Hi, I'd like you to start on a new product: a four-wheeled robot chassis that steers like a car. University labs and inspection firms keep asking for one. They put cameras, scanners or small cargo on top and want to write driving software, not build a vehicle. It carries 50 kg. Empty it should stay under 65 kg, so two people can lift it into a van. Keep it under 950 mm long, 350 high and 750 wide even with the wheels turned, so it gets through an 800 mm door, and let it turn inside a 4 m circle.

Laden, it should do at least 8 km/h on the flat, climb a 10 degree ramp without overheating, and cross a 15 mm door threshold from a standstill. Leave 50 mm free under the body at all times, also when it bottoms out on a bump. I want three hours on level ground with 100 W of customer electronics running. It's a 48 V machine with 800 W of motors in total, and IP44, because it will be out in the rain. On the deck people need 12, 24 and 48 V at 8 A or more each, and a CAN port. They must be able to bolt things down anywhere along its length with the slot 10 hammer nuts they already own (19 mm long). A red stop button has to cut the drives and slow the robot without any help from software.

We'd build about 200 a year. It will sell for around €9,500, so parts and labour together have to stay below €4,800. We're a sheet-metal and machining shop with two fitters. There's money for a few small, simple moulds, but none for press tools or casting dies.

---

**What the ramp, the threshold and the kerb ask**

I budget 55 kg empty, so 105 kg laden, or 1,030 N. On 10 degrees the slope pulls with 1,030 × sin 10° = 179 N, and rolling adds about 20 N. On wheels of 120 mm radius that is 24 N m in all.

A 15 mm threshold is harder. With half the weight on the front axle, its free wheels need a push of 515 × 0.55 = 285 N, or 34 N m at the driven wheels. The driven axle then lifts itself over with 30 N m. Smaller wheels would need more push, so I take 240 mm solid tyres, which also cannot puncture.

Nobody gives me a kerb load. I assume 1.9 kN rearward on one wheel, almost twice the laden weight.

**Two driven wheels and no shafts**

One motor with a differential needs two jointed shafts to sprung wheels, and it takes the low middle of the body where the battery should lie. Motors in the wheels leave that space free. Four of them would climb better, but two are enough: each gives 15.6 N m continuously and 30 N m at peak, so the pair has 31 against the ramp's 24. The price aim settles it at two, at the rear. At 350 W each, with a 100 W steering servo, they make up the 800 W. Rated speed is 350 / 15.6 = 22.4 rad/s, or 9.7 km/h.

The motors are bought frameless. The stator sits on an aluminium carrier, keyed to a hollow steel axle, and the magnet ring is bonded into the rim. The air gap is 0.5 mm, so each bearing seat is turned in one chucking with the spigot that centres its cover. A 6906 and a 6003 bearing carry the wheel. The M18 axle nut at 100 N m clamps with about 28 kN. Friction on the axle's shoulder alone then holds 28 kN × 0.15 × 12.5 mm = 52 N m against the 30 N m peak, and a key backs it up.

**Keeping short arms from tipping the wheels**

The body must be narrow enough for the front wheels to turn, which leaves arms of only 90 mm. They swing 28 degrees over the full travel. A single swing arm would tip its wheel by as much. Two equal, parallel wishbones, 98 mm apart, keep it upright, and the track changes by only about 5 mm a side.

The damper stands on the lower arm, 63 mm from its pivot, and passes through the upper one. Its 26 N/mm spring gives about 9 N/mm at the wheel (26 × 0.59²). The payload's 123 N a wheel therefore lowers the body 14 mm, out of 35 mm of bump travel.

**Pivots that ignore weld scatter**

A welded tub cannot hold bearing bores in line. Machining it after welding would need a large mill and a second handling of every tub. Instead, each corner has a bracket milled from 6061 plate, whose lugs are reamed in line and alone locate the 10 mm pivot pins. End plates and bulkheads only steady the outer ends of the pins, through 7 mm holes in which the M5 screws float 1 mm each way.

One pin in each corner has no ear beyond it. The kerb case puts about 2.5 kN on it, so its lug is 18 mm deep instead of 13.

The same two wishbones serve all four corners. Brackets, wishbones, uprights and knuckles are milled, because 200 sets a year come without casting dies.

**Steering through a sealed wall**

A servo on each kingpin would put two gearboxes in the wet and leave the wheel angles to software. One rack inside the tub, with tie rods through rubber boots, ties the wheels together mechanically. The steering arms point inward toward the rear axle. The rack's 23.6 mm then turns the inner wheel 30 degrees and the outer one 22.

Each tie rod lies nearly parallel to the wishbones, so with the wheels straight the toe stays within 0.4 degrees of its setting over the suspension travel.

Turning a laden wheel on the spot takes about 258 N × 0.8 × 40 mm = 8 N m. At full lock both wheels together ask roughly 420 N of the rack. The servo's 14 N m on a 15 mm pinion radius gives 930 N. Its 28 N m peak gives 1,870 N. If one rod takes all of that, the 8.5 mm neck of its outer ball joint sees 1,870 × 8.5 / 60 = 265 MPa, and about 5 % more at full lock.

**A dry box from sheet**

A frame of bolted profiles needs panels and seals on every side, and many fitter hours. I fold two 2 mm steel walls and weld them to a 3 mm floor, 6 mm end frames and 6 mm bulkheads. Foam gaskets, 3 mm thick and squeezed to 2 on steel spacers, seal the deck and both end plates. The screws for brackets and rails end in closed clinch nuts, so no water follows their threads.

The deck is 1.5 mm steel, stiffened by folded shoulders and skirts. Two slotted aluminium rails run along it above the walls' upper flanges and take the payload into them. They are 760 mm long and end in flat caps, as sloped ones would leave about 45 mm of deck at each end without a slot.

The rails reach 55 mm beyond their last screws, which sit 80 mm from the next ones. A payload that spans the deck puts a quarter of its 490 N on each rail end. The flange under the last screw then takes 123 × 135 / 80 = 208 N, 18 mm from the wall. Spread over 40 mm of the 2 mm sheet, that is about 140 MPa, against a yield of 235. All 50 kg on one end would double it, past the yield, and jolts come on top. A limit of 25 kg beyond the last screws at either end would fall short of the brief, so the flanges must be stiffened there, and sized for jolts, before release; the model doesn't have that yet.

The mould money goes to nose, tail and rail caps, in ASA. Nose and tail have 2.5 mm walls and 1 degree of draft, and draw in one direction without slides. The two thin wings ahead of the tail would need a mould for each hand, so they are printed in nylon.

**Power and its cables**

A 48 V, 20 Ah pack holds 960 Wh. For driving laden, which takes 20 N × 2.7 m/s = 54 W at the tyres, I allow 120 W; the customer's gear takes 100 W and our electronics perhaps 30 W, which gives roughly three and a half hours with some reserve.

Two converters supply 12 and 24 V at 15 A each, and 48 V is offered at 10 A behind a 15 A fuse. The control board has a small converter of its own, so a customer's short circuit does not stop it.

The stop button's contacts feed the coils of the contactor and of two relays. When these drop, the drivers lose power and the hub motors are shorted, which brakes them without software.

Each hub cable leaves through the hollow axle, loops beside the damper and enters the tub at a grommet. Its 14 mm plug passes the 16 mm hole before the split grommet closes it.

**Putting it together and getting back in**

The tub is welded and coated, then takes the two outlet converters, fuse block and contactor, and after them brackets and end plates. The rack and servo follow, then nose and tail, then the corners: upper arm, damper, lower arm, upright. Hub motors are built and shimmed on the bench. Battery and electronics tray drop in from above, and the deck closes the tub.

For service, eight rail screws free the deck. It lifts 150 mm before its sockets are unplugged. The battery lies under the tray, behind six more screws and the tray's plugs, and lifts out by two slings.

**Check against the brief**

- Size: met. It is 840 × 600 × 310 mm with wheels straight, about 846 × 655 at full lock, within 950 × 750 × 350.
- Mass: to be tested; the budget of 55 kg leaves 10 kg in hand.
- Payload: 490 N on the rails uses 14 of 35 mm of travel; strength to be tested once the flanges under the rail ends are stiffened.
- Turning circle: met, about 3.3 m over the outer front wheel against 4.
- Speed: met, 9.7 km/h at the motors' rated speed against 8.
- Ramp: met on torque, 31 N m against 24; motor heat to be tested.
- Threshold: met on torque, 60 N m peak against 34; it needs a grip of 0.55, and more with the payload ahead of the middle, so the foremost load has to be worked out and the crossing tested.
- Ground clearance: met. The pivot ears stand 101 mm up, and 66 with the dampers at their stops, where 50 is asked.
- Three hours: to be tested.
- 48 V and 800 W: met, 2 × 350 + 100 W on a 48 V pack.
- Deck supplies and CAN: met in rating, 15 A at 12 and 24 V and 10 A at 48 V for the 8 A asked, with a CAN socket beside them; the converters' heat in the closed tub is to be tested.
- Slot nuts: met for reach. The slots run to about 10 mm from the deck's edges, and half the turned nut's width takes 5 mm more, so a foot flush with the edge needs about 15 mm beside its screw; beyond the last screws each end takes only 25 kg, and that at rest, until the flanges are stiffened.
- IP44: to be tested.
- Stop button: met in its wiring; stopping distance to be tested.
- Cost: not costed; parts and labour have to be added up against the €4,800 before release. Two driven wheels instead of four, shared wishbones, folded sheet and only three moulds serve it.

Weak spots, of which I accept all but the first and the third:

- There is no friction brake. Switched off on 10 degrees, a laden robot creeps at an estimated 0.25 m/s and must be chocked. It could run into someone, so each rear wheel must get a spring-applied brake that only power holds open, that the stop button drops, and that holds more than 115 × 9.81 × sin 10° × 0.12 / 2 = 11.8 N m, as the brakes add mass and the robot may reach 65 kg empty; its room at the hub, mass, coil current and price have to be worked out. The model that follows doesn't have these brakes, and I won't release it for building until it has them.
- It cannot climb a 50 mm kerb from rest: that takes 1.39 × 515 = 717 N, and the motors peak at 500 N.
- A 900 N side knock at a front tread loads its bearings with 900 × 120 / 18 = 6 kN, close to their static rating. As the 900 N is only my assumption, that margin is too thin: the two bearings must sit further apart or be larger, which is still to be drawn.
- On a long descent with a full battery, the brake resistor's 100 W limits the speed.
- Reaching the battery means taking the payload off.

design.py (build123d, millimetres) builds the pieces and their assembly, and ends with product, the parts list, where each made piece names the folder of its shop programs. Its other words: bodies: what moves as one, the first standing still; joins: how the copies of a body hold; joints: a tree, each at 0 in the pose drawn; stops: copies that meet at the end of a range; loops: pins that close a linkage; couples: gears, screws, belts and cables; rolls: how it runs on the floor; springs: their two ends; cables: drawn only; order: each copy with the way it comes from, and how far; show: about six seconds of the product at work; along: threaded on before the wire is fixed; carries: the load of its use; yearly: how many are made in a year; spec: the ratings, loads, sizes and flows of such a product; drives: what moves each axis; tools: tool points with their payload. Part 1 of 4:

FILE: design.py
"""48 V Ackermann robot chassis: two rear hub motors, rack steering and double wishbones at all four corners."""

import functools
import math
from collections import namedtuple

from build123d import *


# x runs rearward, y to the right, z up. A corner has its own (a, y, z): a runs from its axle toward that end of the robot, y outward.
AXLE_X, AXLE_Z, WHEEL_Y = 300, 120, 259
CORNERS = {"front left": (-1, -1), "front right": (-1, 1), "rear left": (1, -1), "rear right": (1, 1)}
ALL = list(CORNERS.values())
FRONT, REAR, BOTH = ALL[:2], ALL[2:], (-1, 1)
PX, NX, PY, NY, PZ, NZ = (1, 0, 0), (-1, 0, 0), (0, 1, 0), (0, -1, 0), (0, 0, 1), (0, 0, -1)
PITCH = {3: 0.5, 4: 0.7, 5: 0.8, 6: 1, 8: 1.25, 10: 1.5, 12: 1.75, 16: 1.5, 18: 1.5}  # M16 and M18 are fine
LEAD_IN, BEARING_FIT = 0.4, 0.006  # fit: what a steel journal's radius is over a pressed ring's, or under a sliding one's
WARM_FIT, COLD_FIT = 1 / 1300, 1 / 2300  # the part of its size that a bearing seat in aluminium is under: P7 in the motors, which still grips at 80 C, and N7 in the hubs

# Tub
TUB_X, TUB_Y, TUB_BOTTOM, TUB_TOP = 354, 100, 121, 291.5  # the sill runs on under the steering boots without a step
WALL, PLATE, FLOOR_T = 2, 6, 3
INSIDE_Y, FLOOR_Z, END_X = TUB_Y - WALL, TUB_BOTTOM + WALL + FLOOR_T, TUB_X + PLATE
SILL_Y, LEDGE_Y, HATCH_Y, HATCH_X = 86, 70, 87, 212  # inner edges of the walls' flanges
GASKET_T, GASKET_GAP, LIMITER_D = 3, 2, 9  # closed-cell foam, squeezed by a third; the screws clamp on steel spacers in it
FRAME_X, WELD_GAP = TUB_X - GASKET_GAP, 0.5
BULKHEAD_X, TAB_Z = 220, (186, 240)
BOOT_HOLE, GROMMET_HOLE, SOCKET_HOLE = 44, 16, 20.4
GROMMET_AT, CHARGE_AT, EARTH_AT = (258, 149), (-4, 226), (-56, 209)  # x, z
FRONT_SCREWS, REAR_SCREWS = [(91, 146), (44, 132), (90, 280)], [(91, 130), (75, 130), (90, 280)]  # y, z
TRIM_TAB, NOSE_BOSS, TAIL_SCREWS = (112, 243), (60, 200), [(70, 204), (52, 280)]
FRONT_LOOMS, REAR_LOOMS = [(0, 258)], [(-20, 249), (0, 263), (20, 249), (0, 225)]  # y, z; each lead's plug passes its hole before the split grommet goes in

# Deck and rails
DECK_Z, DECK_T, DECK_FLAT, SHOULDER = 295, 1.5, 103, 32
DECK_UNDER = DECK_Z - DECK_T
DECK_NOSE, DECK_CORNER = -400, -382
SKIRT = [(-359, 126), (176, 163), (390, 116)]  # line where the shoulder turns down, in plan
SKIRT_BOTTOM = [[(-359, 256), (175.6, 236)], [(176.6, 236), (250, 251), (390, 260)]]  # x, z of the front and the rear skirt
DECK_END = SKIRT[2][0]
NOTCH = [(DECK_END, 57), (378, 47)]
VENT_X, VENT_Z, VENT_LENGTH, VENT_WIDTH = 35, (249.5, 255.5), 24, 2.5
DECK_SOCKET = (-258, 40)
WING_T, WING_SCREWS = 3, [(199, 251), (339, 268)]
RAIL_LENGTH, RAIL_W, RAIL_H, RAIL_Y, CAP_T = 760, 40, 15, 80, 2  # with their flat caps the rails just stay within the deck's curved front edge
RAIL_SLOT = [(5.1, 15), (5.1, 12), (10.25, 12), (10.25, 5.4), (7, 2.5)]  # half of a slot 10: a 19 mm hammer nut with its 3 mm collar turns under the lips
RAIL_CELL, RAIL_CELL_Y = (6, 11), 15
CAP_RIB, CAP_GRIP = 1.3, 0.1  # grip: how much a cap's tongues are crushed on each side
RAIL_SCREWS = (-325, -245, 245, 325)

# Nose, tail and lamps
SHELL, DRAFT, TRIM_GAP = 2.5, 1, 0.4  # wall and draft of the mouldings, and their room under the deck
LENS_T, LENS_SUNK, LED_T = 2, 1.3, 2
NOSE_BAND = [(250, -410, (-398, 88), 125.5), (268, -410, (-398, 88), 125.5), (DECK_UNDER, DECK_NOSE, (-381, 105), 125.5)]  # z, apex, corner, half width at the plate
NOSE_CHIN = [(167, -367, (-364, 80), 90), (251.5, -408.5, (-392.5, 86), 106)]
HEAD_LENS, HEAD_Z = [(-64, -4.5), (64, -4.5), (54, 4.5), (-54, 4.5)], 258
FRONT_AMBER, FRONT_AMBER_AT = [(-18, -5, 1), (14, -9, 1), (20, -5, 1), (-8, 9, 1), (-18, 8, 1)], (22, 268)  # at: from the band's corner, z
TAIL_FACE, BROW_X, BROW_Y, BROW_Z, EAR = 395, 402, 78, (255, 264), (418, 106)
TAIL_ROWS = [(157, (363, 66), (362, 76), 78), (184, (391, 68), (388, 74), 103), (196, (TAIL_FACE, 76), (393, 82), 103),
             *[(z, (TAIL_FACE, 76), (404, 102), 103) for z in (226, 270)]]  # z, face corner, outer corner, half width at the plate
TAIL_ROOM = [(161, (363.5, 66), (362, 75.5), 77.5), (185, (389, 67.5), (386.5, 72.5), 99.5), (196.5, (TAIL_FACE - SHELL, 75.5), (391, 80.5), 100),
             *[(z, (TAIL_FACE - SHELL, 76.5), (400.5, 99.5), 100.5) for z in (227, DECK_Z)]]
BROW_ROOT, EAR_Y, NECK_Y = DECK_END + 0.6, 120, 102.2
TAIL_STEP = [(END_X, BROW_Z[0] - 2), (BROW_ROOT, BROW_Z[0]), (BROW_ROOT, 330), (END_X, 330)]  # the parting line steps back to the brow
TAIL_RECESS = [(8, 197), (20, 188), (46, 188), (34, 197)]
TAIL_LENS, TAIL_Z = [(-46, -4.5, 0.5), (46, -4.5, 0.5), (36, 4.5, 0.5), (-36, 4.5, 0.5)], 280
REAR_AMBER, REAR_AMBER_AT = [(-9, -3, 1), (9, -7, 1), (9, 12, 1), (-9, 3, 1)], (12.5, 272)
BUTTON_Y, BUTTON_Z, POWER_BOSS = 20, 249, 10

# Suspension
PIVOT_Y, LOWER_Z, UPPER_Z = 114, 112, 210
ARM_LENGTH, ARM_DROOP, ARM_T, EYE_R, EAR_R = 90, 14, 14, 10, 11
PIN_D, BUSH_D, BUSH_FLANGE, END_PLAY = 10, 12, 1, 0.1
BUSH_PRESS, PIN_PLAY = 0.04, 0.03
# Each inner eye turns on a pin that goes right through its bracket's lug, and only the lug locates it: a screw clamps it to its ear wherever it comes to lie.
PIN_LENGTH, OVERHUNG_LENGTH, PIN_GROOVE = 36.5, 44, (8.5, 4)  # groove: diameter, width
PLATE_EAR, BULKHEAD_EAR, EAR_HOLE = TUB_X - AXLE_X, BULKHEAD_X + PLATE - AXLE_X, 7  # hole: the screw floats 1 each way, twice the welded tub's scatter
PIVOT_CAP_D, PIVOT_CAP_H, COUNTERSUNK_HEAD = 16, 7, 11.2  # head: ISO 10642 M5
END_EYE, UPPER_EYE, LOWER_EYE, TIP_EYE, UPRIGHT_EYE = (31.5, 52.5), (-72.5, -51.5), (-48, -25), (-11, 11), (-16, 16)  # from a to a
FORK_A, LOWER_FORK, FORK_ROOT = 20, (-34, 26), 174
DAMPER_A, DAMPER_EYE, DAMPER_ON_ARM, DAMPER_TOP = -10, 24, 63, (121, 237)
DAMPER_GAP = (DAMPER_A - DAMPER_EYE / 2, DAMPER_A + DAMPER_EYE / 2)
REBOUND, BUMP = 5, 22  # damper stroke each way
SPRING_D, SPRING_WIRE, SPRING_SEAT, SPRING_LENGTH = 44, 5, 46, 82
BRACKET_T, LUG_T, LOWER_LUG_T, DAMPER_LUG_T = 6, 13, 18, 6
BRACKET_SCREWS = [(-39, 238), (19, 238), (-30, 135), (6, 135)]  # a, z; the lower pair flanks the overhung pin's lug, where the floor stiffens the wall
SCREW_EAR_A, SCREW_EAR_TOP = -37, (138, 149)  # the bracket's ear for the first of that pair: its tip, and its height at tip and root


def on_arm(s, z):
    """y and z of the point s along a wishbone that pivots at height z."""
    return PIVOT_Y + s * math.cos(math.radians(ARM_DROOP)), z - s * math.sin(math.radians(ARM_DROOP))


LOWER_IN, UPPER_IN = (PIVOT_Y, LOWER_Z), (PIVOT_Y, UPPER_Z)
LOWER_OUT, UPPER_OUT, DAMPER_FOOT = on_arm(ARM_LENGTH, LOWER_Z), on_arm(ARM_LENGTH, UPPER_Z), on_arm(DAMPER_ON_ARM, LOWER_Z)
DAMPER_LENGTH = math.dist(DAMPER_FOOT, DAMPER_TOP)
DAMPER_WAY = (Vector(0, *DAMPER_TOP) - Vector(0, *DAMPER_FOOT)).normalized()
END_LUG = (END_EYE[0] - BUSH_FLANGE - LUG_T, END_EYE[0] - BUSH_FLANGE)
UPPER_LUG, LOWER_LUG = [(eye[1] + BUSH_FLANGE, eye[1] + BUSH_FLANGE + thick) for eye, thick in ((UPPER_EYE, LUG_T), (LOWER_EYE, LOWER_LUG_T))]
DAMPER_LUGS = [(DAMPER_GAP[0] - DAMPER_LUG_T, DAMPER_GAP[0]), (DAMPER_GAP[1], DAMPER_GAP[1] + DAMPER_LUG_T)]

# Steering: 90 degrees of the pinion move the rack 23.6 and turn the inner wheel 30 degrees, the outer 22
KINGPIN_Y, JAW_GAP, JAW_T, KNUCKLE_R, KNUCKLE_FACE, KNUCKLE_W = 228, 40, 10, 13, 250, 32
KNUCKLE_HALF = JAW_GAP / 2 - BUSH_FLANGE - END_PLAY
RACK_X, RACK_Z = -228, 152
RACK_D, RACK_HALF, COLLAR_T, RACK_BUSH_D = 16, 103, 3, 18
RACK_FLOAT = 0.06  # ground off the rack's radius, so that it rides on the plunger and gives way to the run-out of the hardened teeth
MODULE, TEETH, FACE_WIDTH, RACK_PITCH_LINE, BACKLASH, LOCK = 1.5, 20, 16, 6.5, 0.1, 90
MESH_IN = 0.2  # the pinion sits so much deeper, and the plunger closes the teeth within the play of the rack's bushes
PINION_Z = RACK_Z + RACK_PITCH_LINE + MODULE * TEETH / 2 - MESH_IN
HOUSING_HALF, HOUSING_W, HOUSING_TOP, TOWER = 77, 40, 166, 31
HOUSING_SCREWS, SERVO_PCD, SENSOR_SCREW_Y = (12, 50), 70, 24
ROD_D, BALL_D, STUD_NECK, STUD_THREADS = 10, 16, 8.5, (13, 10)  # the outer stud's neck sees 265 MPa at the servo's peak torque
STUD_HEIGHT, INNER_SOCKET, OUTER_SOCKET, ROD_START = 12, 28, 36, 15
STEERING_ARM, ARM_INSET, STEERING_ARM_Z = 60, 18, (109, 119)
INNER_BALL = Vector(-RACK_X - AXLE_X, RACK_HALF + COLLAR_T + STUD_HEIGHT, RACK_Z)
OUTER_BALL = Vector(-STEERING_ARM, KINGPIN_Y - ARM_INSET, STEERING_ARM_Z[1] + STUD_HEIGHT)
ROD_WAY, ROD_LENGTH, ROD_THREAD = (OUTER_BALL - INNER_BALL).normalized(), 57, 22

# Wheels: a profile is a list of (radius, w), with w outward from the tyre's middle plane
TYRE_R, TYRE_HALF, SEAT_R, FLANGE_R, RIM_HALF, RIM_BORE = 120, 31, 87, 91, 23, 77
TYRE_GRIP, TYRE_SQUEEZE = 5, 1.5  # how far the tyre is stretched over its seat, which is knurled on the driven rims, and pinched by each flange
WHEEL_SCREW_R, WHEEL_SCREWS, SCREW_SEAT, WHEEL_PHASE = 82, 8, 26, (14, 10, 24, 24)
GROOVES, GROOVE_DEPTH, GROOVE_WIDTHS = 20, 1.5, (2, 1.4, 1.4)
HUB_R, HUB_SCREW_R, HUB_SCREWS, WEB, HUB_BEARINGS = 29, 36, 6, (14, 19), (-5, 13)
STACK, STATOR_R, STATOR_BORE, SLOTS, MAGNETS, AIR_GAP, COIL_END = (-11, 15), 69.5, 42, 27, 30, 0.5, 5.5
HALL_PITCH = 3 * 360 / SLOTS  # a sensor in every third slot: their signals lie 120 electrical degrees apart
INNER_BEARING_W, OUTER_BEARING_W, PRELOAD_GAP, BOSS_Y, SPOT_FACE = -26, 28, 1, (209, 225), 0.5
PRELOAD_WASHER = (17, 22)  # bore, outside: a solid shim that bears the wheel's inward side load, picked in steps of 0.05 to take up the end play
BEARINGS = {6003: (17, 22.8, 35, 10), 6204: (20, 28.6, 47, 14), 6805: (25, 28.8, 37, 7), 6906: (30, 35.4, 47, 9)}  # bore, between the rings, outside, width
KEY, KEY_LENGTH, KEY_DEPTH, KEY_SEATS, CABLE_SLOT = 6, 14, 3.5, [(10, -41.5), (11, 16)], (-7, 16, 8)  # seats: radius, w; slot: w, length, width
READ_HEAD_R, READ_HEAD_ANGLES = 39, (72, 108)
HUB_CABLE, MOTOR_PLUG_D, MOTOR_PLUG_LENGTH = 8, 14, 28  # 3 x 1.5 and 9 x 0.14 mm2; the moulded plug passes the upright, the axle nut and the wall

# Battery and electrics
BATTERY, BATTERY_X = (260, 140, 106), 68
PAD, PAD_X, PAD_GAP = (30, 128, 6), 108, 4  # foam strips beside the posts, squeezed by a third
LIP_H, LIP_FLARE, LIP_PLAY = 16, 25, 2  # the tray's lips lean out and guide the battery down from 6 aside
STRAP_W, STRAP_T, STRAP_X = 25, 1.2, 55
BATTERY_Z = FLOOR_Z + WALL + PAD_GAP
TRAY, TRAY_Z = (400, 170, 5), BATTERY_Z + BATTERY[2] + PAD_GAP
TRAY_TOP = TRAY_Z + TRAY[2]
POST_D, POSTS = 10, [(x, side * 79) for x in (-185, -40, 185) for side in BOTH]
DRIVERS, DRIVER_SCREWS = [(110, -42, 0), (110, 42, 0), (-120, -30, 180)], (40, 36)  # x, y, turn
BOARD, BOARD_X, BOARD_SCREWS, SPACER_H = (100, 80, 1.6), -5, (45, 35), 8
BOARD_Z = TRAY_TOP + SPACER_H
Header = namedtuple("Header", "piece series ways x y turn")  # only the two lamp plugs, which are wired alike, fit each other's header
HEADERS = {"supply": Header("Supply connector", "XH", 2, -44, 19, 90), "stop": Header("Stop connector", "XH", 3, 44, 19, 90),
           "front lamps": Header("Board connector", "XH", 4, -44, 0, 90), "rear lamps": Header("Board connector", "XH", 4, 44, 0, 90),
           "coils": Header("Coil connector", "XH", 6, 44, -19, 90), "radio": Header("Radio connector", "PH", 3, 29, 34, 0), "angle": Header("Sensor connector", "PH", 4, -44, -19, 90),
           "user CAN": Header("User bus connector", "PH", 5, -29, 34, 0), "drive CAN": Header("Drive bus connector", "PH", 6, 29, -34, 0)}
RECEIVER_AT, FUSE_AT, CONTACTOR_AT, CONVERTERS = (-120, 58), (306, -30), (306, 42), [(-300, -36), (-300, 36)]
RELAYS, RESISTOR_AT, LOGIC_AT, MOTOR_PLUG_AT = [(234, -34), (234, 34)], (-138, -52), (-138, 52), (GROMMET_AT[0], 72, 204)
RECEIVER_EAR, FUSE_EAR, CONTACTOR_EAR, CONVERTER_EAR, RELAY_EAR, RESISTOR_EAR, LOGIC_EAR, FOOT_T = 28, 33, 27, 40, 27, 57, 33, 3
ANTENNA = (40, 10, 1)


# Sketches and features that many pieces share

def outline(points, plane=Plane.XY):
    """A closed sketch through corners (x, y), or (x, y, radius) where a corner is rounded."""
    area = sum(p[0] * q[1] - q[0] * p[1] for p, q in zip(points, [*points[1:], points[0]]))
    with BuildSketch(plane) as sketch:
        Polygon(*[p[:2] for p in points[::1 if area > 0 else -1]], align=None)
        for x, y, radius in (p for p in points if len(p) == 3):
            fillet(sketch.vertices().sort_by_distance((x, y, 0))[0], radius)
    return sketch.sketch


def belt(circles, plane=Plane.XY):
    """A closed sketch drawn taut, anticlockwise, round circles (x, y, radius); a negative radius is a hollow, 0 a corner."""
    runs = []
    for (x0, y0, r0), (x1, y1, r1) in zip(circles, [*circles[1:], circles[0]]):
        heading = math.atan2(y1 - y0, x1 - x0) + math.asin((r0 - r1) / math.hypot(x1 - x0, y1 - y0))
        out = Vector(math.sin(heading), -math.cos(heading))
        runs.append((Vector(x0, y0) + out * r0, Vector(x1, y1) + out * r1))
    with BuildSketch(plane) as sketch:
        with BuildLine():
            for (start, end), (following, _) in zip(runs, [*runs[1:], runs[0]]):
                Line(start, end)
                if (following - end).length > 0.001:
                    TangentArc(end, following, tangent=end - start)
        make_face()
    return sketch.sketch


def across(x=0):
    """The plane at x, on which a sketch is drawn in y and z."""
    return Plane.YZ.offset(x)


def side_view(y=0):
    """The plane at y, on which a sketch is drawn in x and z; it faces -y."""
    return Plane.XZ.offset(-y)


def level(z):
    return Plane.XY.offset(z)


def paired(points):
    """Points and their mirror images in the first coordinate, in order round an outline."""
    return [*points, *[(-p[0], *p[1:]) for p in points[::-1]]]


def paired_y(points):
    return [*points, *[(p[0], -p[1], *p[2:]) for p in points[::-1]]]


def four(x, y):
    return [(i * x, j * y) for i in BOTH for j in BOTH]


def polar(radius, angle):
    return radius * math.cos(math.radians(angle)), radius * math.sin(math.radians(angle))


def ring_of(radius, count):
    return [polar(radius, 360 * k / count) for k in range(count)]


def block(xs, ys, zs, mode=Mode.ADD):
    with Locations((sum(xs) / 2, sum(ys) / 2, sum(zs) / 2)):
        Box(*(abs(b - a) for a, b in (xs, ys, zs)), mode=mode)


def peg(at, way, d, length, mode=Mode.ADD):
    with Locations(Plane(at, z_dir=way)):
        Cylinder(d / 2, length, align=(Align.CENTER, Align.CENTER, Align.MIN), mode=mode)


def spun(profile, mode=Mode.ADD):
    revolve(outline(profile, Plane.XZ), Axis.Z, mode=mode)


def hexagon(flats, z0, z1, mode=Mode.ADD):
    extrude(outline(ring_of(flats / math.sqrt(3), 6), level(z0)), z1 - z0, mode=mode)


def tube(bore, outside, z0, z1):
    return [(bore / 2, z0), (outside / 2, z0), (outside / 2, z1), (bore / 2, z1)]


Bore = namedtuple("Bore", "kind at way d depth blind", defaults=[False])  # kind: "drill", "ream", "tap" or "counterbore"


def core_depth(hole):
    """How deep the tap drill's full diameter goes."""
    return hole.depth + 2 * PITCH[hole.d]


def drill(holes):
    """Holes, with a lead-in on those that are reamed and the drill's point under blind threads."""
    for hole in holes:
        r = hole.d / 2
        profile = [(0, 0), (r + LEAD_IN, 0), (r, LEAD_IN)] if hole.kind == "ream" else [(0, 0), (r, 0)]
        if hole.blind:
            core = r - PITCH[hole.d] / 2
            profile += [(r, hole.depth), (core, hole.depth), (core, core_depth(hole)), (0, core_depth(hole) + 0.6 * core)]
        else:
            profile += [(r, hole.depth), (0, hole.depth)]
        place = Plane(hole.at, z_dir=hole.way).location
        revolve(outline(profile, Plane(place * Plane.XZ.location)), Axis(hole.at, hole.way), mode=Mode.SUBTRACT)


def mirrored(piece, plane):
    with BuildPart() as other:
        mirror(piece, about=plane)
    return other.part


# Tub

def side_wall(extra_holes):
    with BuildPart() as wall:
        extrude(outline([(SILL_Y, TUB_BOTTOM), (TUB_Y, TUB_BOTTOM, 2 * WALL), (TUB_Y, TUB_TOP, 2 * WALL), (LEDGE_Y, TUB_TOP), (LEDGE_Y, TUB_TOP - WALL),
                         (INSIDE_Y, TUB_TOP - WALL, WALL), (INSIDE_Y, TUB_BOTTOM + WALL, WALL), (SILL_Y, TUB_BOTTOM + WALL)], across()), TUB_X, both=True)
        extrude(outline(paired([(HATCH_X, 0), (HATCH_X, HATCH_Y, 5)]), level(TUB_TOP)), -WALL, mode=Mode.SUBTRACT)
        with BuildSketch(side_view(TUB_Y)):
            with Locations(*paired([(BULKHEAD_X + PLATE / 2, sum(TAB_Z) / 2)])):
                Rectangle(PLATE + WELD_GAP, TAB_Z[1] - TAB_Z[0] + WELD_GAP)
            for at, d in [((RACK_X, RACK_Z), BOOT_HOLE), (GROMMET_AT, GROMMET_HOLE), *extra_holes]:
                with Locations(at):
                    Circle(d / 2)
            with Locations(*paired([(AXLE_X + a, z) for a, z in BRACKET_SCREWS])):
                Circle(CLINCH[6][0] / 2)
        extrude(amount=WALL, mode=Mode.SUBTRACT)
        drill(Bore("drill", (x, RAIL_Y, TUB_TOP), NZ, CLINCH[5][0], WALL) for x in RAIL_SCREWS)
    return wall.part


def make_right_wall():
    return side_wall([(CHARGE_AT, SOCKET_HOLE), (EARTH_AT, 5.5)])


def make_left_wall():
    return mirrored(side_wall([]), Plane.XZ)


FLOOR_UNITS = [(x + end * ear, y) for (x, y), ear in [(FUSE_AT, FUSE_EAR), (CONTACTOR_AT, CONTACTOR_EAR), *[(at, CONVERTER_EAR) for at in CONVERTERS], (RESISTOR_AT, RESISTOR_EAR), (LOGIC_AT, LOGIC_EAR)]
               for end in BOTH] + [(x, y + end * RELAY_EAR) for x, y in RELAYS for end in BOTH]
FLOOR_HOLES = [Bore("drill", (x, y, FLOOR_Z), NZ, 4, FLOOR_T) for x, y in FLOOR_UNITS]
HOUSING_FEET = [(RACK_X + x, y) for x, y in four(*HOUSING_SCREWS)]


def make_floor():
    with BuildPart() as floor:
        with BuildSketch(level(FLOOR_Z)):
            Rectangle(2 * (FRAME_X - PLATE), 2 * (INSIDE_Y - WALL))
            with Locations(*POSTS):
                Circle(5.5 / 2, mode=Mode.SUBTRACT)
            with Locations(*HOUSING_FEET):
                Circle(6.6 / 2, mode=Mode.SUBTRACT)
        extrude(amount=-FLOOR_T)
        drill(FLOOR_HOLES)
    return floor.part


FRAME_HOLES = [Bore("tap", (FRAME_X, y, z), NX, 5, PLATE) for y, z in paired(sorted({*FRONT_SCREWS, *REAR_SCREWS}))]


def frame_section(headroom):
    with BuildSketch(across(FRAME_X)) as section:
        add(outline(paired([(INSIDE_Y, TUB_BOTTOM + WALL, WALL), (INSIDE_Y, TUB_TOP - WALL - headroom, WALL)])))
        add(outline(paired([(82, 140, 10), (82, 274, 10)])), mode=Mode.SUBTRACT)
    return section.sketch


def make_end_frame():
    with BuildPart() as frame:
        extrude(frame_section(WELD_GAP), -PLATE)
        drill(FRAME_HOLES)
    return frame.part


def make_end_gasket():
    with BuildPart() as gasket:
        extrude(frame_section(0), GASKET_T)
        drill(Bore("drill", hole.at, PX, LIMITER_D, GASKET_T) for hole in FRAME_HOLES)
    return gasket.part


def make_bulkhead():
    """An arch under the deck, whose ears pass through the walls and steady the upper wishbones' pins."""
    with BuildPart() as bulkhead:
        extrude(belt(paired([(68, 260, -10), (81, TAB_Z[0] + 3, 3), (TUB_Y, TAB_Z[0], 0), (*UPPER_IN, EAR_R), (TUB_Y, TAB_Z[1], 0), (INSIDE_Y, TAB_Z[1], 0),
                             (INSIDE_Y - 3, TUB_TOP - WALL - WELD_GAP - 3, 3)]), across(BULKHEAD_X)), PLATE)
        drill(Bore("drill", (BULKHEAD_X, y, z), PX, EAR_HOLE, PLATE) for y, z in paired([UPPER_IN]))
    return bulkhead.part


PLATE_PIVOTS = [Bore("drill", (END_X, y, z), NX, EAR_HOLE, PLATE) for y, z in paired([LOWER_IN, UPPER_IN])]
FRONT_PLATE_HOLES = [Bore("tap", (END_X, y, z), NX, 4, PLATE) for y, z in paired([TRIM_TAB])]
REAR_PLATE_HOLES = [Bore("tap", (END_X, y, z), NX, 4, PLATE) for y, z in paired([*TAIL_SCREWS, TRIM_TAB])]
PLATE_SIDE = [(*LOWER_IN, EAR_R), (110, 136, -6), (110, 188, -6), (*UPPER_IN, EAR_R), (125, 229, -6), (116, 276, 3), (TUB_Y, TUB_TOP, 0)]


def make_front_plate():
    with BuildPart() as plate:
        extrude(belt(paired([(85, TUB_BOTTOM - 6, -6), *PLATE_SIDE]), across(TUB_X)), PLATE)
        drill(PLATE_PIVOTS + FRONT_PLATE_HOLES)
        drill(Bore("drill", (END_X, y, z), NX, 5.5, PLATE) for y, z in paired(FRONT_SCREWS))
        drill(Bore("drill", (END_X, y, z), NX, 4.5, PLATE) for y, z in paired([NOSE_BOSS]))
        drill(Bore("drill", (END_X, y, z), NX, GROMMET_HOLE, PLATE) for y, z in FRONT_LOOMS)
    return plate.part


def make_rear_plate():
    with BuildPart() as plate:
        extrude(belt(paired([(95, 109, -6), *PLATE_SIDE]), across(TUB_X)), PLATE)
        drill(Bore("drill", (END_X, y, z), NX, GROMMET_HOLE, PLATE) for y, z in REAR_LOOMS)
        drill(PLATE_PIVOTS + REAR_PLATE_HOLES)
        drill(Bore("drill", (END_X, y, z), NX, 5.5, PLATE) for y, z in paired(REAR_SCREWS))
    return plate.part


def flared_channel(half):
    """A section of the battery tray, for a battery of this half width."""
    inside = lambda z: half + LIP_PLAY + (z - WALL - PAD_GAP) * math.tan(math.radians(LIP_FLARE))
    out, down = polar(WALL, LIP_FLARE)
    return paired([(inside(0) + WALL / math.cos(math.radians(LIP_FLARE)), 0, 2 * WALL), (inside(LIP_H) + out, LIP_H - down), (inside(LIP_H), LIP_H), (inside(WALL), WALL, WALL)])


def make_battery_tray():  # the side lips end short of the posts
    x, y = BATTERY[0] / 2, BATTERY[1] / 2
    with BuildPart() as tray:
        for half, reach, plane in ((y, x - 32, across()), (x, y - 5, side_view())):
            extrude(outline(flared_channel(half), plane), reach, both=True)
        drill(Bore("drill", (*at, 0), PZ, 12, WALL) for at in four(x - 40, y - 30))  # for plug welds
    return tray.part


def make_battery_pad():
    with BuildPart() as pad:
        with BuildSketch():
            RectangleRounded(*PAD[:2], 5)
        extrude(amount=PAD[2] / 2, both=True)
    return pad.part


DRIVER_FEET = [(x + dx, y + dy) for x, y, _ in DRIVERS for dx, dy in four(*DRIVER_SCREWS)] + [(RECEIVER_AT[0] + end * RECEIVER_EAR, RECEIVER_AT[1]) for end in BOTH]
BOARD_FEET = [(BOARD_X + x, y) for x, y in four(*BOARD_SCREWS)]
TRAY_HOLES = [Bore("tap", (x, y, TRAY[2]), NZ, 3, TRAY[2]) for x, y in DRIVER_FEET + BOARD_FEET]


def make_electronics_tray():  # holds the battery down and spreads the drivers' heat
    with BuildPart() as tray:
        with BuildSketch():
            RectangleRounded(*TRAY[:2], 8)
            with Locations(*[(x, math.copysign(TRAY[1] / 2, y)) for x, y in POSTS]):
                SlotCenterToCenter(TRAY[1] - 2 * POSTS[1][1], 5.5, rotation=90, mode=Mode.SUBTRACT)
        extrude(amount=TRAY[2])
        drill(TRAY_HOLES)
    return tray.part


POST_LENGTH = TRAY_Z - FLOOR_Z
POST = [(0, 0), (POST_D / 2 - 0.5, 0), (POST_D / 2, 0.5), (POST_D / 2, POST_LENGTH - 0.5), (POST_D / 2 - 0.5, POST_LENGTH), (0, POST_LENGTH)]
POST_HOLES = [Bore("tap", (0, 0, POST_LENGTH), NZ, 5, 12, True), Bore("tap", (0, 0, 0), PZ, 5, 12, True)]


def turned(profile, holes=()):
    with BuildPart() as piece:
        spun(profile)
        drill(holes)
    return piece.part


def make_post():
    return turned(POST, POST_HOLES)


# Deck

def make_gasket():
    with BuildPart() as gasket:
        extrude(outline(paired([(END_X, -TUB_Y, 2), (END_X, TUB_Y, 2)]), level(TUB_TOP)), GASKET_T)
        quarter = [(HATCH_X, HATCH_Y, 5), (HATCH_X, LEDGE_Y, 5), (TUB_X - 2, LEDGE_Y, 5)]
        extrude(outline(paired(paired_y(quarter)), level(TUB_TOP)), GASKET_T, mode=Mode.SUBTRACT)
        drill(Bore("drill", (x, side * RAIL_Y, TUB_TOP), PZ, LIMITER_D, GASKET_T) for x in RAIL_SCREWS for side in BOTH)
    return gasket.part


def fold(face, start, end, angle):
    """Bends the deck, whose outside is the plane face, down along an edge with the sheet on its left; gives the bend's section, hinge and angle."""
    inward, along = -face.z_dir, (end - start).normalized()
    hinge = Axis(start + inward * 2 * DECK_T, along)
    edge = Plane(start, x_dir=along, z_dir=along.cross(face.z_dir))
    return outline([(0, 0), ((end - start).length, 0), ((end - start).length, -DECK_T), (0, -DECK_T)], edge), hinge, angle


def flange_plane(face, hinge, angle):
    normal = face.z_dir.rotate(Axis((0, 0, 0), hinge.direction), angle)
    return Plane(hinge.position + normal * 2 * DECK_T, x_dir=hinge.direction, z_dir=normal)


def on_plane(plane, x, y=None, z=None):
    """The point of a plane that has this x and this y or z."""
    o, n = plane.origin, plane.z_dir
    if z is None:
        return Vector(x, y, o.Z - (n.X * (x - o.X) + n.Y * (y - o.Y)) / n.Z)
    return Vector(x, o.Y - (n.X * (x - o.X) + n.Z * (z - o.Z)) / n.Y, z)


def panel(plane, points):
    return outline([tuple(plane.to_local_coords(p))[:2] for p in points], plane)


@functools.cache
def deck_side():
    """The right side of the deck: its three bends, the shoulder's plane and the two skirts' planes."""
    bends = [fold(level(DECK_Z), Vector(DECK_END, DECK_FLAT, DECK_Z), Vector(DECK_CORNER, DECK_FLAT, DECK_Z), SHOULDER)]
    shoulder = flange_plane(level(DECK_Z), *bends[0][1:])
    nose, hip, tail = (on_plane(shoulder, x, y) for x, y in SKIRT)
    for start, end in ((hip + (nose - hip).normalized() * 1.5, nose), (tail + (hip - tail).normalized(), hip + (tail - hip).normalized() * 1.5)):  # a relief slit where the skirts meet
        upright = (end - start).cross(Vector(PZ)).normalized()
        bends.append(fold(shoulder, start, end, shoulder.z_dir.get_angle(upright)))
    return bends, shoulder, [flange_plane(shoulder, *bend[1:]) for bend in bends[1:]]


def shoulder_z(y, lift=0):
    return on_plane(deck_side()[1].offset(lift), 0, y).Z


def above_shoulder(lift):
    """A section of all that lies more than lift above the right shoulder."""
    return [(90, shoulder_z(90, lift)), (180, shoulder_z(180, lift)), (180, 320), (90, 320)]


def make_deck():
    bends, shoulder, skirts = deck_side()
    with BuildPart() as side:
        for section, hinge, angle in bends:
            revolve(section, hinge, angle)
        crease = shoulder.origin.Y
        extrude(panel(shoulder, [on_plane(shoulder, x, y) for x, y in [(DECK_END, crease), (DECK_CORNER, crease), *SKIRT]]), -DECK_T)
        for skirt, bottom, (section, _, _) in zip(skirts, SKIRT_BOTTOM, bends[1:]):
            top = [skirt.origin, skirt.origin + skirt.x_dir * section.area / DECK_T]
            extrude(panel(skirt, top + [on_plane(skirt, x, z=z) for x, z in bottom]), -DECK_T)
        with BuildSketch(*[Plane(on_plane(skirts[0], VENT_X, z=z), skirts[0].x_dir, skirts[0].z_dir) for z in VENT_Z]):
            SlotOverall(VENT_LENGTH, VENT_WIDTH)
        extrude(amount=-DECK_T, mode=Mode.SUBTRACT)
        drill(Bore("drill", on_plane(skirts[1], x, z=z), -skirts[1].z_dir, CLINCH[4][0], DECK_T) for x, z in WING_SCREWS)
    with BuildPart() as deck:
        with BuildSketch(level(DECK_Z)):
            with BuildLine():
                Polyline(*paired_y([(DECK_CORNER, DECK_FLAT), (DECK_END, DECK_FLAT), *NOTCH]))
                ThreePointArc((DECK_CORNER, -DECK_FLAT), (DECK_NOSE, 0), (DECK_CORNER, DECK_FLAT))
            make_face()
            with Locations(*paired_y([DECK_SOCKET])):
                Circle(SOCKET_HOLE / 2, mode=Mode.SUBTRACT)
            with Locations(*paired_y([(x, RAIL_Y) for x in RAIL_SCREWS])):
                Circle(5.5 / 2, mode=Mode.SUBTRACT)
        extrude(amount=DECK_T, dir=NZ)
        add([side.part, side.part.mirror(Plane.XZ)])
    return deck.part


RAIL_SECTION = paired([(RAIL_W / 2, 0, 1), (RAIL_W / 2, RAIL_H, 1), *[(*p, 0.5) for p in RAIL_SLOT]])
RAIL_HOLES = [Bore("drill", (x, 0, 0), PZ, 5.5, RAIL_SLOT[-1][1]) for x in RAIL_SCREWS]


def rail_section():
    with BuildSketch() as section:
        add(outline(RAIL_SECTION))
        with Locations(*paired([(RAIL_CELL_Y, RAIL_H / 2)])):
            RectangleRounded(*RAIL_CELL, 0.5, mode=Mode.SUBTRACT)
    return section.sketch


def make_rail():
    with BuildPart() as rail:
        extrude(across() * rail_section(), RAIL_LENGTH / 2, both=True)
        drill(RAIL_HOLES)
    return rail.part


def drafted(points, x, way=PX, inset=0, mode=Mode.INTERSECT, length=70):
    """An outline in y and z, drawn out from x along the mould's pull."""
    section = shrunk(outline([(way[0] * y, z) for y, z in points], Plane((x, 0, 0), (0, way[0], 0), way)), inset)
    extrude(section, length, taper=DRAFT, mode=mode)


def shrunk(sketch, inset):
    return offset(sketch.face(), -inset, kind=Kind.INTERSECTION, mode=Mode.PRIVATE) if inset else sketch


def strip(half, z0, z1):
    return paired([(half, z0), (half, z1)])


def make_rail_cap():
    tongues = paired([(RAIL_CELL_Y - (RAIL_CELL[0] - CAP_RIB) / 2 - CAP_GRIP, RAIL_H / 2)])
    with BuildPart() as cap:
        drafted(strip(RAIL_W / 2, 0.15, RAIL_H), 0, mode=Mode.ADD, length=CAP_T)
        with BuildSketch(across()):  # a push fit in the rail's cells: pushed from inside the slot, the cap comes off for slide-in nuts
            with Locations(*tongues):
                RectangleRounded(CAP_RIB, RAIL_CELL[1] + 2 * CAP_GRIP, 0.5)
        extrude(amount=8, dir=NX, taper=DRAFT / 2)
        chamfer(cap.edges().group_by(Axis.X)[0], 0.3)
    return cap.part


# Nose, tail, wings and lenses

def nose_section(z, apex, corner, half, inset=0):
    x, y = corner[0] + inset * 0.89, corner[1] - inset * 0.52
    with BuildSketch(level(z)) as section:
        with BuildLine():
            Polyline((x, -y), (-END_X, inset * 1.4 - half), (-END_X, half - inset * 1.4), (x, y))
            ThreePointArc((x, y), (apex + inset, 0), (x, -y))
        make_face()
    return section.sketch


def facet(tip, root, at, side):
    """The plane of a corner lamp, on the upright face from tip to root: its x points to the tip and its normal outward."""
    along = Vector(tip[0] - root[0], side * (tip[1] - root[1])).normalized()
    normal = along.cross(Vector(PZ))
    return Plane(Vector(tip[0], side * tip[1], at[1]) - along * at[0], x_dir=along, z_dir=normal if normal.Y * side > 0 else -normal)


def upright_on(plane, points):
    return outline([(x, y * plane.y_dir.Z, *rest) for x, y, *rest in points], plane)


FRONT_FACETS = [facet(NOSE_BAND[0][2], (-END_X, NOSE_BAND[0][3]), FRONT_AMBER_AT, side) for side in BOTH]
REAR_FACETS = [facet(EAR, (BROW_ROOT, EAR_Y), REAR_AMBER_AT, side) for side in BOTH]
FRONT_WINDOW, REAR_WINDOW = [(-16.5, -3.7), (13.5, -7.5), (16, -4.7), (-8.5, 7.5), (-16.5, 6.7)], [(-7.5, -2), (7.5, -5.4), (7.5, 9.8), (-7.5, 2.3)]  # behind the amber lenses
FRONT_LAMPS = [plane.shift_origin(plane.origin - plane.x_dir * 3 - Vector(0, 0, 0.5)) for plane in FRONT_FACETS]
REAR_LAMPS = [plane.shift_origin(plane.origin - plane.x_dir * 1.5 + Vector(0, 0, 2)) for plane in REAR_FACETS]
TAIL_HOLES = [Bore("drill", plane.origin, -plane.z_dir, 5, 17) for plane in REAR_FACETS]  # through the rib behind each window, for the leads
TAIL_LAMP = Plane((BROW_X, 0, TAIL_Z), PY, PX)
BAND_APEX, BAND_RISE = NOSE_BAND[0][1], NOSE_BAND[0][2][0] - NOSE_BAND[0][1]
BAND_R = (NOSE_BAND[0][2][1] ** 2 + BAND_RISE ** 2) / (2 * BAND_RISE)
HEAD_LED, TAIL_LED, FRONT_LED, REAR_LED, LED_LEAD, LED_BACK = (100, 7), (68, 7), (30, 13), (16, 14), 25, SHELL + LED_T


def band_layer(face, deep0, deep1):
    """What lies between two depths under the nose's curved band, behind an outline in y and z."""
    with BuildPart() as layer:
        extrude(outline([(y, HEAD_Z + z) for y, z in face], across(BAND_APEX - 5)), 30)
        peg((BAND_APEX + BAND_R, 0, HEAD_Z - 10), PZ, 2 * (BAND_R - deep0), 20, Mode.INTERSECT)
        peg((BAND_APEX + BAND_R, 0, HEAD_Z - 10), PZ, 2 * (BAND_R - deep1), 20, Mode.SUBTRACT)
    return layer.part


def oblong(size, play=0):
    return paired([(size[0] / 2 + play, -size[1] / 2 - play), (size[0] / 2 + play, size[1] / 2 + play)])


def lens_seat(plane, lens):
    """A rebate that draws along x, made so much longer that a square-edged lens still goes straight in."""
    slant, floor = LENS_SUNK * abs(plane.z_dir.Y / plane.z_dir.X), []
    for p, q in zip(lens, [*lens[1:], lens[0]]):
        floor += [(x - slant * (q[1] < p[1]), y) for x, y, _ in (p, q)]
    seat = shrunk(upright_on(plane.offset(-LENS_SUNK), list(dict.fromkeys(floor))), -0.2)
    extrude(seat, 3 * LENS_SUNK, dir=PX if plane.z_dir.X > 0 else NX, mode=Mode.SUBTRACT)


def lamp_window(plane, window):
    """The room that opens a lens's rebate to its lamp, drawn along x."""
    extrude(upright_on(plane.offset(-LENS_SUNK), window), (SHELL - LENS_SUNK + 0.8) / abs(plane.z_dir.X), dir=NX if plane.z_dir.X > 0 else PX)


def nose_form(inset):
    """The outside of the nose, or the room that lies inset behind it."""
    under_deck = [(y, shoulder_z(y, -DECK_T - TRIM_GAP)) for y in (130, DECK_FLAT + TRIM_GAP)]
    with BuildPart() as chin:
        loft([nose_section(z + inset, *row, 0.7 * inset) for z, *row in NOSE_CHIN], ruled=True)
        drafted(strip(130, NOSE_CHIN[0][0] + 0.2, DECK_Z), -END_X, NX, inset)
    with BuildPart() as form:
        loft([nose_section(*row, inset) for row in NOSE_BAND], ruled=True)
        drafted(paired([(130, NOSE_BAND[0][0] + 0.2), *under_deck]), -END_X, NX, inset)
        add(chin.part)
    return form.part


def corner_tabs(end):
    for side in BOTH:
        y, z = side * TRIM_TAB[0], TRIM_TAB[1]
        extrude(outline([(y - side * 12, z + 9), (y - side * 12, z - 6), (y + side * 6, z - 6, 4), (y + side * 6, z + 9)], across(end * END_X)), end * SHELL)
        peg((end * END_X, y, z), (end, 0, 0), 4.5, SHELL, Mode.SUBTRACT)


@functools.cache
def nose_skin():
    with BuildPart() as skin:
        add(nose_form(0))
        corner_tabs(-1)
        add(band_layer([(y + math.copysign(0.4, y), z + math.copysign(0.2, z)) for y, z in HEAD_LENS], -1, LENS_SUNK), mode=Mode.SUBTRACT)
        for plane in FRONT_FACETS:
            lens_seat(plane, FRONT_AMBER)
    return skin.part


def make_nose():
    with BuildPart() as room:
        add(nose_form(SHELL))
        with Locations(*[facing((-END_X, y, z), NX) for y, z in paired([NOSE_BOSS])]):
            add(turned([(2.5, 0), (4.5, 0), (4.8, 25), (2.2, 25), (2.5, 6)]), mode=Mode.SUBTRACT)
        extrude(outline([(y, HEAD_Z + z) for y, z in oblong(HEAD_LED, -1)], across(BAND_APEX)), 10)
        for plane in FRONT_FACETS:
            lamp_window(plane, FRONT_WINDOW)
    with BuildPart() as nose:
        add(nose_skin())
        add(room.part, mode=Mode.SUBTRACT)
    return nose.part


def drilled(blank, holes):
    with BuildPart() as piece:
        add(blank)
        drill(holes)
    return piece.part


def tail_loft(rows):
    loft([outline(paired_y([(END_X, half), corner, face]), level(z)) for z, face, corner, half in rows], ruled=True)


def brow_form(inset):
    """The outside of the lamp bar with its two ears, or the room that lies inset behind it."""
    ahead = (2 * BROW_ROOT - EAR[0], 2 * EAR_Y - EAR[1])
    crease = on_plane(deck_side()[1].offset(DECK_T), 0, z=DECK_Z).Y
    with BuildPart() as form:
        extrude(shrunk(outline(paired_y([ahead, EAR, (BROW_X, BROW_Y)]), level(BUTTON_Z)), inset), 50)
        drafted(paired([(BROW_Y, BROW_Z[1]), (TUB_Y, BROW_Z[0]), (130, BROW_Z[0]), (130, shoulder_z(130, DECK_T)), (crease, DECK_Z)]), BROW_ROOT, PX, inset)
    return form.part


@functools.cache
def tail_skin():
    with BuildPart() as skin:
        tail_loft(TAIL_ROWS)
        extrude(outline(TAIL_STEP, side_view()), EAR_Y, both=True, mode=Mode.SUBTRACT)
        drafted(strip(NECK_Y, BUTTON_Z, DECK_UNDER - TRIM_GAP), BROW_ROOT, NX, mode=Mode.ADD, length=BROW_ROOT - END_X)
        add(brow_form(0))
        corner_tabs(1)
        loft([outline(strip(y - 0.2, TUB_TOP, z), across(x + 0.6)) for (x, y), z in zip(NOTCH, (DECK_Z, DECK_Z - 0.2))])
        extrude(outline(TAIL_RECESS, across(TAIL_FACE)), -3, mode=Mode.SUBTRACT)
        with Locations(facing((TAIL_FACE, -BUTTON_Y, BUTTON_Z), PX)):
            Cone(14, 13, POWER_BOSS, align=(Align.CENTER, Align.CENTER, Align.MIN))
        with Locations(*[facing((TAIL_FACE, y, z), PX) for y, z in paired(TAIL_SCREWS[1:])]):
            Cone(4.1, 4.3, 10, align=(Align.CENTER, Align.CENTER, Align.MIN), mode=Mode.SUBTRACT)
        lens_seat(TAIL_LAMP, TAIL_LENS)
        for plane in REAR_FACETS:
            lens_seat(plane, REAR_AMBER)
    return skin.part


def tail_moulding():
    bosses = [facing((TAIL_FACE, y, z), NX) for y, z in paired(TAIL_SCREWS)]
    depth = TAIL_FACE - END_X
    with BuildPart() as bays:  # behind the lamp bar and in each ear
        for points in [strip(NECK_Y - SHELL - 0.2, BUTTON_Z, DECK_UNDER - SHELL - 0.3), *[[(side * (NECK_Y + 20) + y, z) for y, z in strip(20, BUTTON_Z, DECK_Z)] for side in BOTH]]:
            drafted(points, BROW_ROOT, mode=Mode.ADD)
        add(brow_form(SHELL), mode=Mode.INTERSECT)
    with BuildPart() as room:
        tail_loft(TAIL_ROOM)
        drafted(strip(EAR_Y, 0, DECK_UNDER - 2.1), END_X)
        add(bays.part)
        drafted(TAIL_RECESS, TAIL_FACE, NX, -SHELL, Mode.SUBTRACT, 3 + SHELL)
        with Locations(*bosses):
            add(turned([(0, -10), (6.4, -10), (6.2, 2), (4.5, 2), (4.1, depth), (0, depth)]), mode=Mode.SUBTRACT)
            Cone(2.25, 2.6, depth, align=(Align.CENTER, Align.CENTER, Align.MIN))
        with Locations(facing((TAIL_FACE + POWER_BOSS, -BUTTON_Y, BUTTON_Z), NX)):  # panel holes for 19 and 16 mm buttons
            Cone(9.65, 9.9, POWER_BOSS + 2 * SHELL, align=(Align.CENTER, Align.CENTER, Align.MIN))
        peg((TAIL_FACE, BUTTON_Y, BUTTON_Z), NX, 16.3, 2 * SHELL)
        extrude(outline(oblong(TAIL_LED, -1), TAIL_LAMP), -2 * SHELL)
        for plane in REAR_FACETS:
            lamp_window(plane, REAR_WINDOW)
    with BuildPart() as tail:
        add(tail_skin())
        add(room.part, mode=Mode.SUBTRACT)
    return tail.part


def make_tail():
    return drilled(tail_moulding(), TAIL_HOLES)


def make_right_wing():
    skirt = deck_side()[2][1]
    edge = lambda x: (x, on_plane(skirt.offset(WING_T / 2), x, z=0).Y)
    with BuildPart() as wing:
        extrude(outline([edge(342), (367, 109), (DECK_END - 1, 105), edge(DECK_END - 1)], level(270)), 30)
        extrude(outline(above_shoulder(TRIM_GAP), across(AXLE_X)), 100, mode=Mode.INTERSECT)
        extrude(panel(skirt, [on_plane(skirt, x, z=z) for x, z in [(193, 246), (250, 250), (DECK_END - 0.4, 256), (DECK_END - 0.4, 300), (247, 275), (245, 262), (193, 256)]]), WING_T)
        extrude(outline(above_shoulder(DECK_T), across()), 400, mode=Mode.SUBTRACT)
        drill(Bore("drill", on_plane(skirt, x, z=z), skirt.z_dir, 4.5, WING_T) for x, z in WING_SCREWS)
    return wing.part


def make_left_wing():
    return mirrored(make_right_wing(), Plane.XZ)


def flat_lens(points):
    with BuildPart() as lens:
        extrude(outline(points), LENS_T / 2, both=True)
    return lens.part


def make_tail_lens():
    return flat_lens(TAIL_LENS)


def make_front_amber_lens():
    return flat_lens(FRONT_AMBER)


def make_rear_amber_lens():
    return flat_lens(REAR_AMBER)

def make_head_lens():
    return band_layer(HEAD_LENS, LENS_SUNK - LENS_T, LENS_SUNK)


# Suspension

BRACKET_FACE = TUB_Y + BRACKET_T
BRACKET_LUGS = [(UPPER_IN, 0, [UPPER_LUG, END_LUG]), (LOWER_IN, 18, [LOWER_LUG, END_LUG]), (DAMPER_TOP, 0, DAMPER_LUGS)]  # pivot, height of its gusset, lugs
BRACKET_HOLES = [Bore("drill", (a, BRACKET_FACE, z), NY, 6.6, BRACKET_T) for a, z in BRACKET_SCREWS]
SET_SCREW = Bore("tap", (sum(LOWER_LUG) / 2, PIVOT_Y, LOWER_Z - EYE_R), PZ, 4, 6)
BRACKET_PIVOTS = [*[Bore("ream", (lug[0], *pivot), PX, PIN_D, END_LUG[1] - lug[0]) for pivot, lug in ((UPPER_IN, UPPER_LUG), (LOWER_IN, LOWER_LUG))],
                  Bore("drill", (DAMPER_LUGS[1][1], *DAMPER_TOP), NX, 8.2, DAMPER_EYE + 2 * DAMPER_LUG_T), SET_SCREW]
PIN_ENDS, OVERHUNG_END = [((PLATE_EAR, *LOWER_IN), PX), ((PLATE_EAR, *UPPER_IN), PX), ((BULKHEAD_EAR, *UPPER_IN), NX)], (LOWER_LUG[1] - OVERHUNG_LENGTH, *LOWER_IN)
PIVOT_HEADS = [*[(Vector(at) + Vector(way) * PLATE, way) for at, way in PIN_ENDS], (OVERHUNG_END, NX)]
PIVOT_CAP = [(2.75, 0), (PIVOT_CAP_D / 2, 0), (PIVOT_CAP_D / 2, PIVOT_CAP_H - 0.7), (PIVOT_CAP_D / 2 - 0.7, PIVOT_CAP_H), (COUNTERSUNK_HEAD / 2, PIVOT_CAP_H),
             (2.75, PIVOT_CAP_H - COUNTERSUNK_HEAD / 2 + 2.75)]


def pin_profile(length, groove_at=None):
    r, (d, width) = (PIN_D - PIN_PLAY) / 2, PIN_GROOVE
    groove = [(radius, groove_at + side * width / 2) for radius, side in ((r, -1), (d / 2, -1), (d / 2, 1), (r, 1))] if groove_at else []
    return [(0, -length), (r - 0.3, -length), (r, 0.8 - length), *groove, (r, -0.8), (r - 0.3, 0), (0, 0)]


PIVOT_PIN, PIVOT_PIN_THREAD = pin_profile(PIN_LENGTH), Bore("tap", (0, 0, 0), NZ, 5, 10, True)
OVERHUNG_PIN, OVERHUNG_THREAD = pin_profile(OVERHUNG_LENGTH, OVERHUNG_END[0] - SET_SCREW.at[0]), PIVOT_PIN_THREAD._replace(depth=15)


def make_pivot_pin():
    return turned(PIVOT_PIN, [PIVOT_PIN_THREAD])


def make_overhung_pin():
    return turned(OVERHUNG_PIN, [OVERHUNG_THREAD])


def make_pivot_cap():
    return turned(PIVOT_CAP)


def lug_section(pivot, gusset, a=0):
    low, high = pivot[1] - EYE_R, pivot[1] + EYE_R + gusset
    root = [(BRACKET_FACE + 5, high, -5), (BRACKET_FACE, high + 1, 0)] if gusset else []
    return belt([(TUB_Y, low, 0), (*pivot, EYE_R), *root, (TUB_Y, high, 0)], across(a))


def make_bracket_a():
    foot, sill, top = LOWER_Z - EYE_R, TUB_BOTTOM + 4, DAMPER_TOP[1] + EYE_R
    with BuildPart() as bracket:
        extrude(outline([(LOWER_LUG[0], foot), (LOWER_LUG[1], foot), (LOWER_LUG[1], sill, 7), (END_LUG[0], sill, 7), (END_LUG[0], foot), (END_LUG[1], foot),
                         (END_LUG[1], top, 4), (UPPER_LUG[0], top, 4), (UPPER_LUG[0], 196, 4), (LOWER_LUG[0], 176, 8), (LOWER_LUG[0], SCREW_EAR_TOP[1], 6),
                         (SCREW_EAR_A, SCREW_EAR_TOP[0], 4), (SCREW_EAR_A, sill, 4), (LOWER_LUG[0], sill, 5)], side_view(BRACKET_FACE)), BRACKET_T)
        for pivot, gusset, lugs in BRACKET_LUGS:
            for a0, a1 in lugs:
                extrude(lug_section(pivot, gusset, a0), a1 - a0)
        drill([*BRACKET_HOLES, *BRACKET_PIVOTS])
    return bracket.part


def make_bracket_b():
    return mirrored(make_bracket_a(), Plane.YZ)


def played(eye):
    """An eye's two faces, with the end play taken off."""
    return eye[0] + END_PLAY, eye[1] - END_PLAY


def arm_section():
    """A wishbone seen along its pivots: a plate with a round eye at each end."""
    with BuildSketch(across()) as section:
        Rectangle(ARM_LENGTH, ARM_T, align=(Align.MIN, Align.CENTER))
        with Locations((0, 0), (ARM_LENGTH, 0)):
            Circle(EYE_R)
        fillet([v for v in section.vertices() if math.isclose(abs(v.Y), ARM_T / 2)], 5)
    return section.sketch


def wishbone(plan, holes):
    with BuildPart() as arm:
        extrude(arm_section(), 100, both=True)
        extrude(outline(plan), 2 * EYE_R, both=True, mode=Mode.INTERSECT)
        drill(holes)
    return arm.part


(END_0, END_1), (UPPER_0, UPPER_1), (LOWER_0, LOWER_1), (TIP_0, TIP_1), (_, UPRIGHT_1) = map(played, (END_EYE, UPPER_EYE, LOWER_EYE, TIP_EYE, UPRIGHT_EYE))
ROOT, TIP, NECK, FORK_GAP = -EYE_R - 2, ARM_LENGTH + EYE_R + 2, 75, UPRIGHT_EYE[1] + BUSH_FLANGE
UPPER_PLAN = [(END_0, ROOT), (END_1, ROOT), (END_1, 13, 6), (22, NECK, 4), (TIP_1, NECK, 4.5), (TIP_1, TIP), (TIP_0, TIP), (TIP_0, NECK, 4.5), (-42, NECK, 4), (UPPER_0, 13, 6),
              (UPPER_0, ROOT), (UPPER_1, ROOT), (UPPER_1, 20, 8), (-29, 61, 4.5), (9, 61, 4.5), (END_0, 20, 8)]
LOWER_PLAN = [(END_0, ROOT), (END_1, ROOT), (END_1, 13, 6), (43, 31, 10), (LOWER_FORK[1], 49, 8), (LOWER_FORK[1], TIP), (FORK_GAP, TIP), (FORK_GAP, NECK, 4.5), (DAMPER_GAP[1], NECK, 2),
              (DAMPER_GAP[1], 41, 4.5), (DAMPER_GAP[0], 41, 4.5), (DAMPER_GAP[0], NECK + 1, 4.5), (-FORK_GAP, NECK + 6), (-FORK_GAP, TIP), (LOWER_FORK[0], TIP), (LOWER_FORK[0], NECK + 2, 4.5),
              (LOWER_0, NECK - 2, 2), (LOWER_0, ROOT), (LOWER_1, ROOT), (LOWER_1, 27, 12), (END_0, 27, 16)]
UPPER_HOLES = [Bore("ream", (END_1, 0, 0), NX, BUSH_D, END_1 - UPPER_0), Bore("ream", (TIP_1, ARM_LENGTH, 0), NX, BUSH_D, TIP_1 - TIP_0)]
LOWER_HOLES = [Bore("ream", (END_1, 0, 0), NX, BUSH_D, END_1 - LOWER_0), Bore("ream", (LOWER_FORK[1], ARM_LENGTH, 0), NX, PIN_D, LOWER_FORK[1] - LOWER_FORK[0]),
               Bore("drill", (LOWER_0, DAMPER_ON_ARM, 0), PX, 8.2, LOWER_FORK[1] - LOWER_0)]


def make_upper_wishbone():
    return wishbone(UPPER_PLAN, UPPER_HOLES)


def make_lower_wishbone():
    return wishbone(LOWER_PLAN, LOWER_HOLES)


def upright(circles):
    """An upright's body: an eye below, and above a fork for the upper wishbone."""
    extrude(belt(circles, across()), FORK_A, both=True)
    for side in BOTH:
        block((side * UPRIGHT_1, side * FORK_A), (150, 300), (0, FORK_ROOT - 8), Mode.SUBTRACT)
    gap = TIP_EYE[1] + BUSH_FLANGE
    extrude(outline(paired([(gap, FORK_ROOT, 4), (gap, UPPER_Z)]), side_view(WHEEL_Y)), 100, mode=Mode.SUBTRACT)


UPRIGHT_PIVOTS = [Bore("ream", (UPRIGHT_1, *LOWER_OUT), NX, BUSH_D, 2 * UPRIGHT_1), Bore("ream", (FORK_A, *UPPER_OUT), NX, PIN_D, 2 * FORK_A)]
AXLE_SEAT = Bore("ream", (0, BOSS_Y[1], AXLE_Z), NY, 2 * KEY_SEATS[0][0], BOSS_Y[1] - BOSS_Y[0])
WASHER_SEAT = Bore("counterbore", (0, BOSS_Y[0] - 1, AXLE_Z), PY, 30, 1 + SPOT_FACE)
KEYWAY_DEPTH, ROOT_R = 2.8, 6.5  # hub keyway to DIN 6885
JAW_LOW, JAW_HIGH = AXLE_Z - JAW_GAP / 2, AXLE_Z + JAW_GAP / 2
KINGPIN_SEAT = Bore("ream", (0, KINGPIN_Y, JAW_HIGH + JAW_T), NZ, PIN_D, JAW_GAP + 2 * JAW_T)


def make_rear_upright():
    with BuildPart() as piece:
        upright([(*LOWER_OUT, EYE_R), (BOSS_Y[1] - 6, 104, 6), (BOSS_Y[1] - 6, 142, 6), (*UPPER_OUT, EYE_R), (BOSS_Y[0] - ROOT_R, 138, -ROOT_R), (BOSS_Y[0] - ROOT_R, 107, -ROOT_R)])
        drill([*UPRIGHT_PIVOTS, AXLE_SEAT, WASHER_SEAT])
        block((-KEY / 2, KEY / 2), BOSS_Y, (AXLE_Z, AXLE_Z + AXLE_SEAT.d / 2 + KEYWAY_DEPTH), Mode.SUBTRACT)
    return piece.part


def make_front_upright():
    tip, throat = KINGPIN_Y + 10, BOSS_Y[0] + ROOT_R
    with BuildPart() as piece:
        upright([(*LOWER_OUT, EYE_R), (throat + 2, JAW_LOW - JAW_T - ROOT_R, -ROOT_R), (tip, JAW_LOW - JAW_T + 2, 2), (tip, JAW_LOW - 2, 2), (throat, JAW_LOW + ROOT_R, -ROOT_R),
                 (throat, JAW_HIGH - ROOT_R, -ROOT_R), (tip, JAW_HIGH + 2, 2), (tip, JAW_HIGH + JAW_T - 2, 2), (throat + 3, JAW_HIGH + JAW_T + ROOT_R, -ROOT_R), (*UPPER_OUT, EYE_R)])
        drill([*UPRIGHT_PIVOTS, KINGPIN_SEAT])
    return piece.part


KNUCKLE_REACH = KNUCKLE_FACE - KINGPIN_Y
KNUCKLE_HOLES = [Bore("ream", (0, 0, KNUCKLE_HALF), NZ, BUSH_D, 2 * KNUCKLE_HALF),
                 Bore("tap", (-STEERING_ARM, -ARM_INSET, STEERING_ARM_Z[1] - AXLE_Z), NZ, ROD_D, STEERING_ARM_Z[1] - STEERING_ARM_Z[0])]
STUB_SEAT = Bore("tap", (0, KNUCKLE_REACH, 0), NY, 16, 19, True)
